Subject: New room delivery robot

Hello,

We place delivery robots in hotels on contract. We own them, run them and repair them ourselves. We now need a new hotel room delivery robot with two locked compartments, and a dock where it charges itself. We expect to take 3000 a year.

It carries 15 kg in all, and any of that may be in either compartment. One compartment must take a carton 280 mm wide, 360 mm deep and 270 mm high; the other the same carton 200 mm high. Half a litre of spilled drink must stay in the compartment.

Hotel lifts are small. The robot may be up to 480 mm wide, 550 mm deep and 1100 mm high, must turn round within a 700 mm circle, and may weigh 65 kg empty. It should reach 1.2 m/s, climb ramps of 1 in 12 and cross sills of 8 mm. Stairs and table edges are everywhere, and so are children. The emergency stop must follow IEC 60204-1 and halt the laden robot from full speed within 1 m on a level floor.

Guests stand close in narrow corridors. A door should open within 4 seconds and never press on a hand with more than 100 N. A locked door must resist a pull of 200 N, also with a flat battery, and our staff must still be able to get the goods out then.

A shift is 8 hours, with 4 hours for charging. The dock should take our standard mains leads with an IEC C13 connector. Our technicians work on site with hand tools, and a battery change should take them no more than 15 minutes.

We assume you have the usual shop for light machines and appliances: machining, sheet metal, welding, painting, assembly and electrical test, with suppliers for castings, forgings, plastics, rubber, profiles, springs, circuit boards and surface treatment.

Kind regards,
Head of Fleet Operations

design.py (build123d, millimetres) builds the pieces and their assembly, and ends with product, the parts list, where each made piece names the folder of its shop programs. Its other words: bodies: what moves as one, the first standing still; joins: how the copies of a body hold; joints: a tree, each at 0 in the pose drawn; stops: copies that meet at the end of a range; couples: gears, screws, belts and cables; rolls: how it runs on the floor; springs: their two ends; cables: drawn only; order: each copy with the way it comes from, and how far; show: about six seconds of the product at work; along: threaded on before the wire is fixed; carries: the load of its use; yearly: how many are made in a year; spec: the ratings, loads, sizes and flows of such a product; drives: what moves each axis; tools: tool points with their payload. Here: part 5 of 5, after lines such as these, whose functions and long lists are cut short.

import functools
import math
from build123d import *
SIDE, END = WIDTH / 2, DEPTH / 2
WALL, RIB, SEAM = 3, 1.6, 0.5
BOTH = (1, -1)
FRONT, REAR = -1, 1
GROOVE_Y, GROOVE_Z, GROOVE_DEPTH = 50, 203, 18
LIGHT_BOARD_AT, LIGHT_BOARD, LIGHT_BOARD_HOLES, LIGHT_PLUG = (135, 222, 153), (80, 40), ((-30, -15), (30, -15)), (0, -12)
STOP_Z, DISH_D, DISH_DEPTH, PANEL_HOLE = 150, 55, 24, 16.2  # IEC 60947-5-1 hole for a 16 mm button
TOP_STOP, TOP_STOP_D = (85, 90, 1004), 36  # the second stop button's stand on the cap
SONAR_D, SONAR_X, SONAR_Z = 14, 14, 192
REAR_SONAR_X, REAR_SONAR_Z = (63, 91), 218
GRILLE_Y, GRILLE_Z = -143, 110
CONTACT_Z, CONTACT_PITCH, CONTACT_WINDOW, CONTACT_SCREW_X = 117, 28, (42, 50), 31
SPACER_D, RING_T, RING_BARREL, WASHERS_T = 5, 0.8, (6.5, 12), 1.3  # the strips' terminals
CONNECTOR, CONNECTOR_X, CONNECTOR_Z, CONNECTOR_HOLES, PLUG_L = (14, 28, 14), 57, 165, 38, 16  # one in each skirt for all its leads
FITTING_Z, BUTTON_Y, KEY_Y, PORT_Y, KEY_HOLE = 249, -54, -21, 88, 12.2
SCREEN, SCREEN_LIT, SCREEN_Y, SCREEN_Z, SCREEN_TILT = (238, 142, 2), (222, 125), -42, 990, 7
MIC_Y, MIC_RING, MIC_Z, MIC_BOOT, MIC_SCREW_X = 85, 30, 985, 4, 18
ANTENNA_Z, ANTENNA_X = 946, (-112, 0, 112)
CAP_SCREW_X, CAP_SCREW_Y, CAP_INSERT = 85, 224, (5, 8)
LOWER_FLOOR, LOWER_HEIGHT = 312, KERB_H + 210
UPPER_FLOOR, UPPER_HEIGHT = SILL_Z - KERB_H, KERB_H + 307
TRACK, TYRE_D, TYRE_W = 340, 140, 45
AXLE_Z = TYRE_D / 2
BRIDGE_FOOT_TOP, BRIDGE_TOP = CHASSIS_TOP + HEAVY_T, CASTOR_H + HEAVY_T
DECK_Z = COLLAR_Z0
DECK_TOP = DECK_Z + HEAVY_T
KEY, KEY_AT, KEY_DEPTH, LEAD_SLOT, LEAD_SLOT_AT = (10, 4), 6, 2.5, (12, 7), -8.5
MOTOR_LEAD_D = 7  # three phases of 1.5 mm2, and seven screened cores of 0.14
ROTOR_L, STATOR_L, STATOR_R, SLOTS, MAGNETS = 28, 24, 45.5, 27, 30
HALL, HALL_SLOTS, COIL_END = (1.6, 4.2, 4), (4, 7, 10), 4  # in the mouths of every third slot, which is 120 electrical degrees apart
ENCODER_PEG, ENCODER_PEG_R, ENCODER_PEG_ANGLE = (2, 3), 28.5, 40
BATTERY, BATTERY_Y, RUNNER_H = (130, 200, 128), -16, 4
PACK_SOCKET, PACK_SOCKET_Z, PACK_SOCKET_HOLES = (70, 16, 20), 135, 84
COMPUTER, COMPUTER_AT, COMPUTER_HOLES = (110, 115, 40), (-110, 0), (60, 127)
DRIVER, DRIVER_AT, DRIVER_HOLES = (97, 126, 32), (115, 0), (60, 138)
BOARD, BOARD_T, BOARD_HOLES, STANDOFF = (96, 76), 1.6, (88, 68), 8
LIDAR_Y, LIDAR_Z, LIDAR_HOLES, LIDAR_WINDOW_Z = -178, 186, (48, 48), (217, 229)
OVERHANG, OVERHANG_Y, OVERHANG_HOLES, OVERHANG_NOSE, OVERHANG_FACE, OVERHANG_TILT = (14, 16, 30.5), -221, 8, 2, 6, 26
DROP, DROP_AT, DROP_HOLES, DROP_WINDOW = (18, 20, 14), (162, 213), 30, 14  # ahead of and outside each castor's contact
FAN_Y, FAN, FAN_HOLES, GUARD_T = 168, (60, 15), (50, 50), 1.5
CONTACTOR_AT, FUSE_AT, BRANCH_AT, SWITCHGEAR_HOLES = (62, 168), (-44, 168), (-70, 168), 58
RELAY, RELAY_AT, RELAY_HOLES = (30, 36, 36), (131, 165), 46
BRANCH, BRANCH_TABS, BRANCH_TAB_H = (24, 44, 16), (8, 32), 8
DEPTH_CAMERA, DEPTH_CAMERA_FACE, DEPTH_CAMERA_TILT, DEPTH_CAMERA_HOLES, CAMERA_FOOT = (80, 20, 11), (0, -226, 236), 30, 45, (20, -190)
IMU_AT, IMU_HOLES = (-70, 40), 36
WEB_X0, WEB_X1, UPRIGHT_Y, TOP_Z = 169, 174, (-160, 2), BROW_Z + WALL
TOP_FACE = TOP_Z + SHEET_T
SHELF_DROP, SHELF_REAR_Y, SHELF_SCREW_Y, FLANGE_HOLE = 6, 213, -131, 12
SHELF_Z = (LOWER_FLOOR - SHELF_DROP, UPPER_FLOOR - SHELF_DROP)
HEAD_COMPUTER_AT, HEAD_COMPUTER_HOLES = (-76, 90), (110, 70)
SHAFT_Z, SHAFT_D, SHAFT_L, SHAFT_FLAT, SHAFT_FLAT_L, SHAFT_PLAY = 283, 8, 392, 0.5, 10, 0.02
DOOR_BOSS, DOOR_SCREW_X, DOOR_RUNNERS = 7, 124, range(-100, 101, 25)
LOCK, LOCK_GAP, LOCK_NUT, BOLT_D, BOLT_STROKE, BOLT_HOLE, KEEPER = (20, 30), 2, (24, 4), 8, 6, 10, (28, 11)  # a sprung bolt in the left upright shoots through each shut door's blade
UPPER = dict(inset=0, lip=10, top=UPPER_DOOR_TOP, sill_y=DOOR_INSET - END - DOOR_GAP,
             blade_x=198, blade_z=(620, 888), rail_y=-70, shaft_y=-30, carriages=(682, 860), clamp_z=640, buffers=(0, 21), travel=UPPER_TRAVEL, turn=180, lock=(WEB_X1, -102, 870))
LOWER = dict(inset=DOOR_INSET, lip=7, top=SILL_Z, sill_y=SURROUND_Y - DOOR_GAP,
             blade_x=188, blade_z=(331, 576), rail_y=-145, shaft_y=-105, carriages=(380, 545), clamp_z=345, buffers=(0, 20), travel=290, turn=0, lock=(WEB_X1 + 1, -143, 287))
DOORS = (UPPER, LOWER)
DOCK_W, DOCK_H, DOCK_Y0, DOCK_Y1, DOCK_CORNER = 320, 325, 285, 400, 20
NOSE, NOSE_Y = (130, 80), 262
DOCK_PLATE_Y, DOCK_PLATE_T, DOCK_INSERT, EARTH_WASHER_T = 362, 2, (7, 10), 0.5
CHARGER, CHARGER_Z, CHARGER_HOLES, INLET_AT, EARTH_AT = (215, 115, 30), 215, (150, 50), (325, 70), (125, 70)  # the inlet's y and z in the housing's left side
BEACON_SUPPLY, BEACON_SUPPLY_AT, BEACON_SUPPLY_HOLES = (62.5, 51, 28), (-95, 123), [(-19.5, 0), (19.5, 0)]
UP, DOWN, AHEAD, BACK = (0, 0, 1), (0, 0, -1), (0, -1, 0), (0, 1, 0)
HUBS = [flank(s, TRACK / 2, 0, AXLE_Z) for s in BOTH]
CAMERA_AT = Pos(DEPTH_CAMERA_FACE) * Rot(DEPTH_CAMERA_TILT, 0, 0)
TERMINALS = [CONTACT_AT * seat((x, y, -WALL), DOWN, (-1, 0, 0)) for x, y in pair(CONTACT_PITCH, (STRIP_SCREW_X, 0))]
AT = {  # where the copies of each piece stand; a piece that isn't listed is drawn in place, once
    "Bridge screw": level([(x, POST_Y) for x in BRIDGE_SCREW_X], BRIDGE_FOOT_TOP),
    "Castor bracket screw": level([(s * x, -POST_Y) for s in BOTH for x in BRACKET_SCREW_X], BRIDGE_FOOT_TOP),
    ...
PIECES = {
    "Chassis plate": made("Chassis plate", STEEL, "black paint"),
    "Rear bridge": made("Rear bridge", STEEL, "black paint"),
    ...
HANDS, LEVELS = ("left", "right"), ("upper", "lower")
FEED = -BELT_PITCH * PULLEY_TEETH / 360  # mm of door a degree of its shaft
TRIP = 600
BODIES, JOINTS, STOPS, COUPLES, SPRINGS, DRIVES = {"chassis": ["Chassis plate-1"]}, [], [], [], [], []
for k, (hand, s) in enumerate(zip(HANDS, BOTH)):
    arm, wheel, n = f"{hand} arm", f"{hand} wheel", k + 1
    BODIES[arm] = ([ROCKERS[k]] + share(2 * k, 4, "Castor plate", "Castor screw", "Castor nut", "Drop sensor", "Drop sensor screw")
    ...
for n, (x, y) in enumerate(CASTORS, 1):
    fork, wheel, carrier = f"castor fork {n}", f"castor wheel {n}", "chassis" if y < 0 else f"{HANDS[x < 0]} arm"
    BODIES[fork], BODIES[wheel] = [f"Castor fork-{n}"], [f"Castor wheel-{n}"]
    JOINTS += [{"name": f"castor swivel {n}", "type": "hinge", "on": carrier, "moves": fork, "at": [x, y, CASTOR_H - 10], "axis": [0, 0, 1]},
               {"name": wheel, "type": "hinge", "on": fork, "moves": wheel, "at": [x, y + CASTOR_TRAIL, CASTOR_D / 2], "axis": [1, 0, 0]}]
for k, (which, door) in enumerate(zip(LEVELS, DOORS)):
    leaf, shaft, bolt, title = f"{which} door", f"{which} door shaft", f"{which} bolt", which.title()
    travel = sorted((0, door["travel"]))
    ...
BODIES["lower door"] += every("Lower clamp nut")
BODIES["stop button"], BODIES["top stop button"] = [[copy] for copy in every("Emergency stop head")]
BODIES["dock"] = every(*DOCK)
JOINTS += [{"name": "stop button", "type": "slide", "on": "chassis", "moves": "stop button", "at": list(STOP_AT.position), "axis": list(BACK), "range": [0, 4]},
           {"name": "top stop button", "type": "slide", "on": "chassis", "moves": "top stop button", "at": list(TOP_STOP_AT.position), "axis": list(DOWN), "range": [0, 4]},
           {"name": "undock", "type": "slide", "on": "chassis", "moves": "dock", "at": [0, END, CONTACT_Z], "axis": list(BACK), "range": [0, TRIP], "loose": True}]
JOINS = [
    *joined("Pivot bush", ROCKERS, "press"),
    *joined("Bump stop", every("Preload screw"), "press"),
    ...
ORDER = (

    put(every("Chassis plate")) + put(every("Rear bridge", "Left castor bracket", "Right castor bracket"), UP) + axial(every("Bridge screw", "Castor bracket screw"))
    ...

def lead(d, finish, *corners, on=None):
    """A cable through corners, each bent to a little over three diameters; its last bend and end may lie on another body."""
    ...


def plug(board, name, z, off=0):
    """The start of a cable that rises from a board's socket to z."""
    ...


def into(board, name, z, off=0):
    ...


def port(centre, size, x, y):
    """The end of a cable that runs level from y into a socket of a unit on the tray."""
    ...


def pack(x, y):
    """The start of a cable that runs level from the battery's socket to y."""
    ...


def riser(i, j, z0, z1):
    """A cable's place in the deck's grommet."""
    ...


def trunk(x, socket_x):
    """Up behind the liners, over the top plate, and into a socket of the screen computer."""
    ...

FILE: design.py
def to_head(socket_x):
    """The end of a cable that runs into a front socket of the screen computer."""
    return [(HEAD_COMPUTER_AT[0] + socket_x, HEAD_COMPUTER_AT[1] - 40 - off, HEAD_Z) for off in (15, 0)]


def lock_tail(door, dy, dz):
    """A point beside the inner end of a door's lock, where its lead and release cord leave."""
    return door["blade_x"] - LOCK_GAP - LOCK[1] + 1, door["lock"][1] + dy, door["lock"][2] + dz


def down_the_axle(s):
    beside = s * (BATTERY[0] / 2 + 7)
    return (beside, -60, 125), (beside, 0, 120), (beside, 0, AXLE_Z), (s * JACKET_END, 0, AXLE_Z)


def cores(s, arm):
    """The jacket of a motor's lead ends in the axle; phases and signal cores rise through the slot in glass-fibre sleeves."""
    ways = [(2.2, finish, y, 3.5, 26) for finish, y in (("yellow", -2.2), ("blue", 0), ("brown", 2.2))] + [(2.5, "grey", 0, -2.5, 20)]
    return [lead(d, finish, (s * JACKET_END, y, AXLE_Z), *[(s * (TRACK / 2 + LEAD_SLOT_AT + along), y, AXLE_Z + z) for z in (0, rise)], on=arm) for d, finish, y, along, rise in ways]


def to_drop(s, end):
    """The end of a cable that runs level into the inner side of a drop sensor."""
    return [(s * (DROP_AT[0] - off / math.sqrt(2)), end * (DROP_AT[1] - off / math.sqrt(2)), BRIDGE_TOP + 10) for off in (40, DROP[0] / 2)]


def front_loop(way):
    """The slack by which the front skirt is plugged in before it slides on; it hangs ahead of the battery."""
    x = 4 * way - CONNECTOR_X
    return (x, -100, 205), (x, -152, 205), (x, -152, 45), (x, -188, 45), (x, -188, CONNECTOR_Z), (x, -PLUG_Y, CONNECTOR_Z)


def rear_loop(way):
    """The slack by which the rear skirt is plugged in before it slides on; it lies over the contactor."""
    z = CONNECTOR_Z + 5 * way
    return (25, 140, z), (190, 140, z), (190, 188, z), (CONNECTOR_X, 188, z), (CONNECTOR_X, PLUG_Y, z)


def from_skirt(end, out, run, off=0):
    """The start of a cable that leaves a side of a skirt's socket along (x, z), so far off that side's middle."""
    x, z = end * CONNECTOR_X + out[0] * CONNECTOR[0] / 2 + abs(out[1]) * off, CONNECTOR_Z + out[1] * CONNECTOR[1] / 2 + abs(out[0]) * off
    return (x, end * SOCKET_Y, z), (x + out[0] * run, end * SOCKET_Y, z + out[1] * run)


def to_strip(k):
    return [tuple((TERMINALS[k] * Pos(RING_BARREL[0], 0, RING_BARREL[1] + off)).position) for off in (14, 0)]


def branch(way, end, z):
    """The start of a cable that rises to z from the front or rear tab of one of the branch fuses."""
    x, y = BRANCH_AT[0] + way * BRANCH_TABS[0], BRANCH_AT[1] + end * BRANCH_TABS[1] / 2
    return (x, y, BRIDGE_TOP + BRANCH[2] + BRANCH_TAB_H), (x, y, z)


def to_light(s, end, y):
    x, board_y, z = LIGHT_BOARD_AT
    return (s * x, y, z + LIGHT_PLUG[1]), (s * x, end * board_y, z + LIGHT_PLUG[1])


POWER, CONTROL, DOOR = range(3)
HEAD_Z = TOP_Z + STANDOFF + 6
ANTENNA_TURN_Y = CAP_SCREW_Y - 20  # the antennas' leads turn inward ahead of the cap's screw bosses
FUSE_Z, CONTACTOR_Z, RELAY_Z = BRIDGE_TOP + 26, BRIDGE_TOP + 50, DECK_Z - 24
FUSE_IN, FUSE_OUT = (FUSE_AT[0], FUSE_AT[1] - 15, FUSE_Z), (FUSE_AT[0] + 3, FUSE_AT[1] + 12, FUSE_Z)
CONTACTOR_IN, CONTACTOR_OUT = (CONTACTOR_AT[0] - 3, CONTACTOR_AT[1] + 12, CONTACTOR_Z), (CONTACTOR_AT[0], CONTACTOR_AT[1] - 15, CONTACTOR_Z)
SONAR_BACK, REAR_SONAR_BACK = -END + WALL + 10, END - GROOVE_DEPTH - WALL - 10
PLUG_Y, SOCKET_Y = END - WALL - DOOR_BOSS - CONNECTOR[2] - PLUG_L, END - WALL - DOOR_BOSS - 10
JACKET_END = TRACK / 2 + LEAD_SLOT_AT - LEAD_SLOT[0]
CHARGER_Y, SUPPLY_Y, DOCK_LEAD_Y = DOCK_PLATE_Y - CHARGER[2], DOCK_PLATE_Y - BEACON_SUPPLY[2], 305
INLET_BACK = DOCK_W / 2 - 23
computer = functools.partial(port, COMPUTER_AT, COMPUTER)
driver = functools.partial(port, DRIVER_AT, DRIVER)
rear_sonars = sorted(s * x for s in BOTH for x in REAR_SONAR_X)

CABLES = [
    # battery, fuse, contactor and drives
    lead(4.5, "red", *pack(-28, 112), (FUSE_IN[0], 136, FUSE_Z), FUSE_IN),
    lead(4.5, "red", FUSE_OUT, (-40, FUSE_OUT[1], FUSE_Z), (30, FUSE_OUT[1], CONTACTOR_Z), CONTACTOR_IN),
    lead(4.5, "red", CONTACTOR_OUT, (CONTACTOR_OUT[0], 130, CONTACTOR_Z), *driver(-16, 108)),
    lead(4.5, "black", *pack(28, 114), (115, 124, PACK_SOCKET_Z), *driver(0, 124)),
    lead(MOTOR_LEAD_D, "black", *driver(16, -103)[::-1], (131, -103, 138), *down_the_axle(1), on="left arm"),
    lead(MOTOR_LEAD_D, "black", *driver(-16, -103)[::-1], (-131, -103, 178), (-131, -103, 128), *down_the_axle(-1), on="right arm"),
    *[core for hand, s in zip(HANDS, BOTH) for core in cores(s, f"{hand} arm")],
    *[lead(1, "grey", *[tuple((hub * Rot(0, 0, 60) * Pos(r, 0, -STATOR_L / 2 - BOARD_T - out)).position) for r, out in ((ENCODER_PEG_R, 0), (ENCODER_PEG_R, COIL_END + 1), (40, COIL_END + 0.5))], on=f"{hand} arm")
      for hand, hub in zip(HANDS, HUBS)],  # five cores run on from the encoder head to the Hall board
    lead(8, "black", *driver(16, 85)[::-1], *[(RELAY_AT[0], RELAY_AT[1] - RELAY[1] / 2 - off, RELAY_Z) for off in (20, 0)]),
    lead(2.5, "red", (FUSE_AT[0], FUSE_OUT[1], FUSE_Z + 4), (FUSE_AT[0], FUSE_OUT[1], 135), *branch(1, REAR, 135)[::-1]),
    lead(2.5, "red", *branch(1, FRONT, 202), *into(POWER, "supply", 202, -2)),
    lead(2.5, "black", *pack(14, 108), (-17, 108, 202), *into(POWER, "supply", 202, 2)),
    lead(2.5, "red", (CONTACTOR_AT[0], CONTACTOR_OUT[1] + 3, CONTACTOR_Z + 4), (CONTACTOR_AT[0], CONTACTOR_OUT[1] + 3, 165), *branch(0, REAR, 165)[::-1]),
    lead(2.5, "red", *branch(0, FRONT, 175), *riser(1, 0, 175, 262), *into(DOOR, "supply", 262, -2)),
    lead(2.5, "black", *pack(21, 122), *riser(1, -1, 190, 267), *into(DOOR, "supply", 267, 2)),
    # charging strips, the pack's switches and the wheels' release
    lead(3, "red", *pack(-20, 115), *branch(-1, FRONT, 142)[::-1]),
    lead(3, "red", *branch(-1, REAR, 150), *rear_loop(-1)),
    lead(3, "black", *pack(-12, 115), *rear_loop(-2)),
    *[lead(3, finish, *from_skirt(REAR, (-1, 0), 22 - 10 * k, -10 * k), *to_strip(k)) for k, finish in enumerate(("red", "black"))],
    lead(3, "grey", *pack(-4, 125), *riser(-1, -1, 180, 254), (-130, 100, FITTING_Z), (-130, BUTTON_Y, FITTING_Z), (-SIDE + 18, BUTTON_Y, FITTING_Z)),
    lead(3, "grey", *pack(4, 125), *riser(0, -1, 180, 259), (-140, 100, FITTING_Z), (-140, KEY_Y, FITTING_Z - 1.3), (-SIDE + 20, KEY_Y, FITTING_Z - 1.3)),
    lead(2.5, "orange", (-SIDE + 20, KEY_Y, FITTING_Z + 1.6), (-125, KEY_Y, FITTING_Z + 1.6), *[(-125, 110, z) for z in (FITTING_Z + 12, RELAY_Z + 14)], *[(RELAY_AT[0] - RELAY[0] / 2 - off, RELAY_AT[1], RELAY_Z + 14) for off in (50, 0)]),
    # 12 V, and battery voltage for the controller
    lead(4, "black", *plug(POWER, "computer", 225), (-40, 60, 225), (-86, 84, 225), *computer(24, 84)),
    lead(3, "black", *plug(POWER, "controller", 204), *into(CONTROL, "supply", 204)),
    lead(4, "black", *plug(POWER, "head", 208), *riser(1, 1, 208, 252), *trunk(10, 10)),
    lead(3, "black", *plug(POWER, "fan", 202), (16, 140, 202), (16, 140, BRIDGE_TOP + FAN[1])),
    # computers
    lead(5, "blue", *computer(8, 120)[::-1], *riser(-1, 1, 200, 252), *trunk(-10, -10)),
    lead(3, "grey", *computer(-8, 130)[::-1], *riser(0, 0, 214, 264), (IMU_AT[0], IMU_AT[1], 264), (*IMU_AT, DECK_TOP + 12)),
    lead(4, "grey", *computer(-24, 140)[::-1], *riser(-1, 0, 208, 256), (-150, PORT_Y + 40, 256), (-165, PORT_Y, FITTING_Z), (-SIDE + 22, PORT_Y, FITTING_Z)),
    lead(4, "black", (-15, LIDAR_Y + 30, LIDAR_Z + 11), (-15, -133, LIDAR_Z + 11), *computer(24, -133)),
    lead(4, "black", *[tuple((CAMERA_AT * Pos(-34, DEPTH_CAMERA[1] + off)).position) for off in (0, 14)], (-102, -84, 252), *computer(8, -84)),
    lead(3, "black", *[(x, OVERHANG_Y + 3, LIDAR_Z + 14) for x in (-OVERHANG[0] / 2, -40)], (-40, -141, LIDAR_Z + 12), *computer(-8, -141)),
    lead(3, "black", (197, GRILLE_Y + 21, GRILLE_Z), (197, -89, GRILLE_Z), (197, -89, 212), *riser(1.7, 0.5, 212, 256), *trunk(30, 30)),
    lead(3, "grey", *plug(CONTROL, "computer", 222), (-134, -78, 222), *computer(-24, -78)),
    # under the cap, with slack to hold it 150 up while they are plugged in
    lead(3.5, "yellow", *plug(DOOR, "top stop", 275), (62, SHELF_REAR_Y + 9, SHAFT_Z + 7), (62, SHELF_REAR_Y + 9, TOP_FACE + 6), (115, 175, TOP_FACE + 9), (115, 45, TOP_FACE + 9),
         (TOP_STOP[0], 45, TOP_FACE + 9), (TOP_STOP[0], TOP_STOP[1] - 7.5, TOP_STOP[2] - 25)),
    lead(1, "white", (10, SCREEN_Y, SCREEN_Z - 9), *[(x, y, TOP_FACE + 3) for x, y in ((10, SCREEN_Y), (10, -130), (-46, -130), (-46, 0))], *to_head(30)),
    lead(3, "black", (-10, MIC_Y - 33.5, MIC_Z - 1), (-10, 36, MIC_Z - 1), (-10, -30, TOP_FACE + 8), (-66, -30, TOP_FACE + 8), *to_head(10)),
    *[lead(1.2, "grey", (x, END - WALL - 1.5, ANTENNA_Z + 7), (x, END - 8, TOP_FACE + 3), (x, ANTENNA_TURN_Y, TOP_FACE + 3), (90, 160 + 5 * k, TOP_FACE + 3),
           *[(HEAD_COMPUTER_AT[0] + 40 + 4 * k, HEAD_COMPUTER_AT[1] + 36, z) for z in (HEAD_Z + 1, TOP_Z + STANDOFF + BOARD_T)])
      for k, x in enumerate(ANTENNA_X)],
    # controller: CAN, stop circuit, lights and sensors
    lead(3, "violet", *plug(CONTROL, "wheels", 214), (115, -82, 214), *driver(0, -82)),
    lead(3.5, "violet", *plug(CONTROL, "doors", 220), *riser(0, 1, 220, 272), *into(DOOR, "bus", 272)),
    lead(2.5, "violet", *pack(9, 110), (58, 104, 210), *into(CONTROL, "battery", 210)),
    lead(4, "yellow", *plug(CONTROL, "stop", 205), *front_loop(0)),
    lead(3, "yellow", *plug(CONTROL, "wheel stop", 210), (83, -84, 210), *driver(-32, -84)),
    lead(4, "yellow", *plug(CONTROL, "door stop", 222), (80, -30, 222), (80, -30, 270), *into(DOOR, "stop", 270)),
    lead(3.5, "yellow", *plug(CONTROL, "coil", 214), *[(CONTACTOR_AT[0] - 14, CONTACTOR_AT[1], z) for z in (214, CONTACTOR_Z - 4)]),
    lead(3, "white", *plug(CONTROL, "front lights", 205), *front_loop(-1)),
    lead(3, "grey", *plug(CONTROL, "front sonar", 205), *front_loop(1)),
    lead(3, "white", *plug(CONTROL, "rear lights", 226), (25, 95, 226), *rear_loop(2)),
    lead(3, "grey", *plug(CONTROL, "rear sonar", 218), (-10, 95, 218), *rear_loop(1)),
    lead(3, "grey", *plug(CONTROL, "dock", 204), (38, 95, 204), *rear_loop(0)),
    *[lead(3, "grey", *plug(CONTROL, f"{hand} drop", 199), (s * 100, -112, 199), (s * 100, -112, 110), *to_drop(s, FRONT)) for hand, s in zip(HANDS, BOTH)],
    *[lead(3, "grey", *plug(CONTROL, f"rear {hand} drop", 230), (s * 150, 112, 230), (s * 150, 112, BRIDGE_TOP + 10), *to_drop(s, REAR), on=f"{hand} arm") for hand, s in zip(HANDS, BOTH)],
    # in the front skirt
    lead(4, "yellow", *from_skirt(FRONT, (1, 0), 15), (-35, -176, STOP_Z), (0, -176, STOP_Z), (0, -END + DISH_DEPTH + 30, STOP_Z)),
    lead(3, "white", *from_skirt(FRONT, (0, -1), 43), (70, -SOCKET_Y, 108), (90, -200, 141), *to_light(1, FRONT, -200)),
    lead(3, "white", *from_skirt(FRONT, (-1, 0), 14), (-90, -200, 141), *to_light(-1, FRONT, -200)),
    lead(3, "grey", *from_skirt(FRONT, (0, 1), 13), (-36, SONAR_BACK - 3, SONAR_Z), (-SONAR_X - SONAR_D / 2, SONAR_BACK - 3, SONAR_Z)),
    lead(3, "grey", *[(s * (SONAR_X - SONAR_D / 2), SONAR_BACK - 3, SONAR_Z) for s in BOTH]),
    # in the rear skirt
    lead(3, "white", *from_skirt(REAR, (1, 0), 14), (90, 200, 141), *to_light(1, REAR, 200)),
    lead(3, "white", *from_skirt(REAR, (-1, 0), 125, 10), (-90, 200, 141), *to_light(-1, REAR, 200)),
    lead(3, "grey", *from_skirt(REAR, (-1, 0), 17, -5), (0, 207, CONTACT_Z), (0, END - 2 * WALL - 8, CONTACT_Z)),
    lead(3, "grey", *from_skirt(REAR, (0, 1), 9), (40, REAR_SONAR_BACK + 3, 196), (40, REAR_SONAR_BACK + 3, REAR_SONAR_Z), (REAR_SONAR_X[0] - SONAR_D / 2, REAR_SONAR_BACK + 3, REAR_SONAR_Z)),
    *[lead(3, "grey", *[(x, REAR_SONAR_BACK - out, REAR_SONAR_Z) for x, out in ((a + 2, 0), (a + 2, 14 + (b - a) / 5), (b - 2, 14 + (b - a) / 5), (b - 2, 0))]) for a, b in zip(rear_sonars, rear_sonars[1:])],
    # doors
    lead(4, "black", *plug(DOOR, "upper motor", SHAFT_Z), (0, 96, SHAFT_Z), (0, UPPER["shaft_y"] + 100, SHAFT_Z)),
    lead(4, "black", *plug(DOOR, "lower motor", 264), (70, -150, 264), (60, LOWER["shaft_y"] - 95, SHAFT_Z), (14, LOWER["shaft_y"] - 95, SHAFT_Z)),
    *[lead(2.5, "grey", *plug(DOOR, f"end {n}", 264), (150 - 5 * n, 155 - 12 * n, 264), (150 - 5 * n, at.Y + 14 + 2 * n, 264), (WEB_X0 - 2, at.Y + 14 + 2 * n, 275),
           (WEB_X0 - 2, at.Y + 14 + 2 * n, at.Z), (WEB_X0 - 2, at.Y + 4, at.Z)) for n, at in enumerate((place.position for place in AT["End sensor"]), 1)],
    lead(2.5, "orange", *plug(DOOR, "upper lock", 276), (WEB_X0 - 2, -70, 276), (WEB_X0 - 2, -70, UPPER["lock"][2]), lock_tail(UPPER, LOCK[0] / 2, 0)),
    lead(2.5, "orange", *plug(DOOR, "lower lock", 297), lock_tail(LOWER, 34, 10), lock_tail(LOWER, 22, 0), lock_tail(LOWER, LOCK[0] / 2, 0)),
    # the locks' sheathed release cords end on the shelves' rear flanges, behind the rear panel
    lead(2, "red", lock_tail(UPPER, 0, -LOCK[0] / 2), lock_tail(UPPER, 0, -30), (WEB_X0 - 3, SHELF_REAR_Y + 1, 760), *[(80, SHELF_REAR_Y + 1, SHELF_Z[1] + up) for up in (60, 20)]),
    lead(2, "red", lock_tail(LOWER, 0, -LOCK[0] / 2), lock_tail(LOWER, 0, -25), (WEB_X0 - 12, SHELF_REAR_Y + 1, SHAFT_Z - 10), *[(80, SHELF_REAR_Y + 1, SHELF_Z[0] + up) for up in (-20, 20)]),
    # dock
    lead(3, "green", (INLET_BACK, *INLET_AT), (EARTH_AT[0], *INLET_AT), (EARTH_AT[0], DOCK_PLATE_Y - 8, EARTH_AT[1])),
    lead(6, "black", *[(x, INLET_AT[0], INLET_AT[1] + 8) for x in (INLET_BACK, 80)], (80, DOCK_LEAD_Y, 180), (80, CHARGER_Y, 180)),
    *[lead(3, finish, (0, NOSE_Y + 22, CONTACT_Z + k * CONTACT_PITCH / 2), (0, DOCK_LEAD_Y, CONTACT_Z + k * CONTACT_PITCH / 2), (20 * k - 50, DOCK_LEAD_Y, 180), (20 * k - 50, CHARGER_Y, 180))
      for k, finish in ((1, "red"), (-1, "black"))],
    lead(6, "black", *[(x, INLET_AT[0], INLET_AT[1] - 8) for x in (INLET_BACK, 110)], *[(BEACON_SUPPLY_AT[0], y, BEACON_SUPPLY_AT[1] - 15) for y in (DOCK_LEAD_Y, SUPPLY_Y)]),
    lead(3, "grey", *[(0, y, CONTACT_Z) for y in (NOSE_Y + WALL + 8, DOCK_LEAD_Y - 10)], *[(BEACON_SUPPLY_AT[0], y, BEACON_SUPPLY_AT[1]) for y in (DOCK_LEAD_Y, SUPPLY_Y)]),
]

product = {
    "name": "Hotel room delivery robot",
    "yearly": 3000,
    "pieces": PIECES,
    "bodies": BODIES,
    "joins": JOINS,
    "joints": JOINTS,
    "stops": STOPS,
    "couples": COUPLES,
    "springs": SPRINGS,
    "drives": DRIVES,
    "rolls": {"along": list(AHEAD), "wheels": [[f"{hand} wheel", f"Tyre-{n}"] for n, hand in enumerate(HANDS, 1)] + [[f"castor wheel {n}", f"Castor wheel-{n}"] for n in range(1, 5)]},
    "tools": [{"on": f"{title} liner-1", "at": [0, 0, floor + 2], "payload_kg": 7.5} for title, floor in (("Upper", UPPER_FLOOR), ("Lower", LOWER_FLOOR))],  # 15 kg in all
    "carries": [{"on": ["Upper liner-1"], "newtons": 150}, {"on": ["Lower liner-1"], "newtons": 150}],
    # Battery rail: LiFePO4 pack, 25.6 V, 40 A main fuse; its BMS is switched by the key switch and the power button, and reports charge, current and temperature on CAN.
    # Branch fuses: 5 A for the power board's lead, 5 A for the door board's, 10 A between the strips and the pack's charge port, which gives no current back.
    # Dock: mains through three-core leads to the fused charger, 29.2 V, 8 A, and the beacon's fused supply, 5 V; the steel plate has an earth screw and a green lead of its own.
    # Drive rail: battery rail through the contactor, 25.6 V, 32 A at peak; feeds the wheel driver and the door board's bridges.
    # Two 12 V rails on the power board: 3 A for the navigation computer and its USB loads (24 W); 2 A for screen computer, screen, speaker and fan (19 W).
    # Two 5 V rails, 1 A each: on the controller for sonars, drop sensors and docking receiver; on the door board for encoders and end sensors.
    # Hub motors with their Hall sensors and encoders: wheel driver, 15 A each at peak, one hybrid cable with phases of 1.5 mm2 through each axle. Starts and stops are ramped within the rated torque; the peak is for sills, which are crossed at 0.3 m/s.
    # Stop buttons, front and top: two channels, yellow cables; the top one's contacts lie in series with the front one's, by way of the door board. One NC contact breaks the plus and the other the minus of the wheel driver's quick-stop input and of the door board's relay; a short between them trips their fuse.
    #   Two timers in series then drop the contactor after about 2 s without software: IEC 60204-1 stop category 1. The controller reads each channel and the contactor's mirror contact, and bars a restart if they disagree.
    # Brake relay: held open by the wheel driver's brake output. With the drive rail dead it shorts both motors' phases; there is no friction brake, so the laden robot then creeps at 0.1 m/s on a ramp of 1 in 12.
    # Wheel release: at "push" the key switch turns the pack off and feeds the brake relay from its standby output, 25.6 V, 0.08 A, orange cable. The pack shuts down with 5% left, which frees the wheels for 12 hours.
    # Door motors with their encoders: a DRV8870 each on the door board, limited to 0.7 A, which is 52 N at the door and 67 N with its weight; six-core cables. End sensors: door board, three-core leads.
    # Door locks: a switch each on the door board, 25.6 V, 0.3 A, orange cables. A bolt is drawn only while its door runs, and stays shot without power.
    # Each door parks across the other compartment: the door board opens one at a time, and its end sensors bar travel until both are shut.
    # Light boards: controller's switch, 25.6 V, white cables. Wheel driver, door board and battery: CAN from the controller, violet cables.
    # Stairs: the depth camera sees an edge from 1.8 m. The four drop sensors, 53 ahead of the castors, back it up; astern and on the spot the robot is held to 0.3 m/s, from which it stops in 35.
    # Table edges and shelves: at 0.7 m ahead the overhang sensor sees all from the collar to the cap.
    # Lidar, depth camera, overhang sensor, inertial sensor and service port: navigation computer. Screen, speaker, microphones and antennas: screen computer, on Ethernet.
    "cables": CABLES,  # without ties, and without the plugs at boards and units
    "order": ORDER,
    "spec": {"grams": 56500, "volts": 25.6, "watts": 55, "run_hours": 8},
    "show": [{"light": True, "seconds": 0.3}, {"move": {"roll": TRIP, "undock": TRIP}, "seconds": 1.5},
             *[{"move": {f"{which} {joint}": at}, "seconds": seconds} for which, door in zip(LEVELS, DOORS)
               for joint, at, seconds in (("bolt", BOLT_STROKE, 0.1), ("door shaft", round(door["travel"] / FEED, 1), 1), ("door shaft", 0, 1), ("bolt", 0, 0.1))],
             {"move": {"roll": 0, "undock": 0}, "seconds": 1.5}],
}
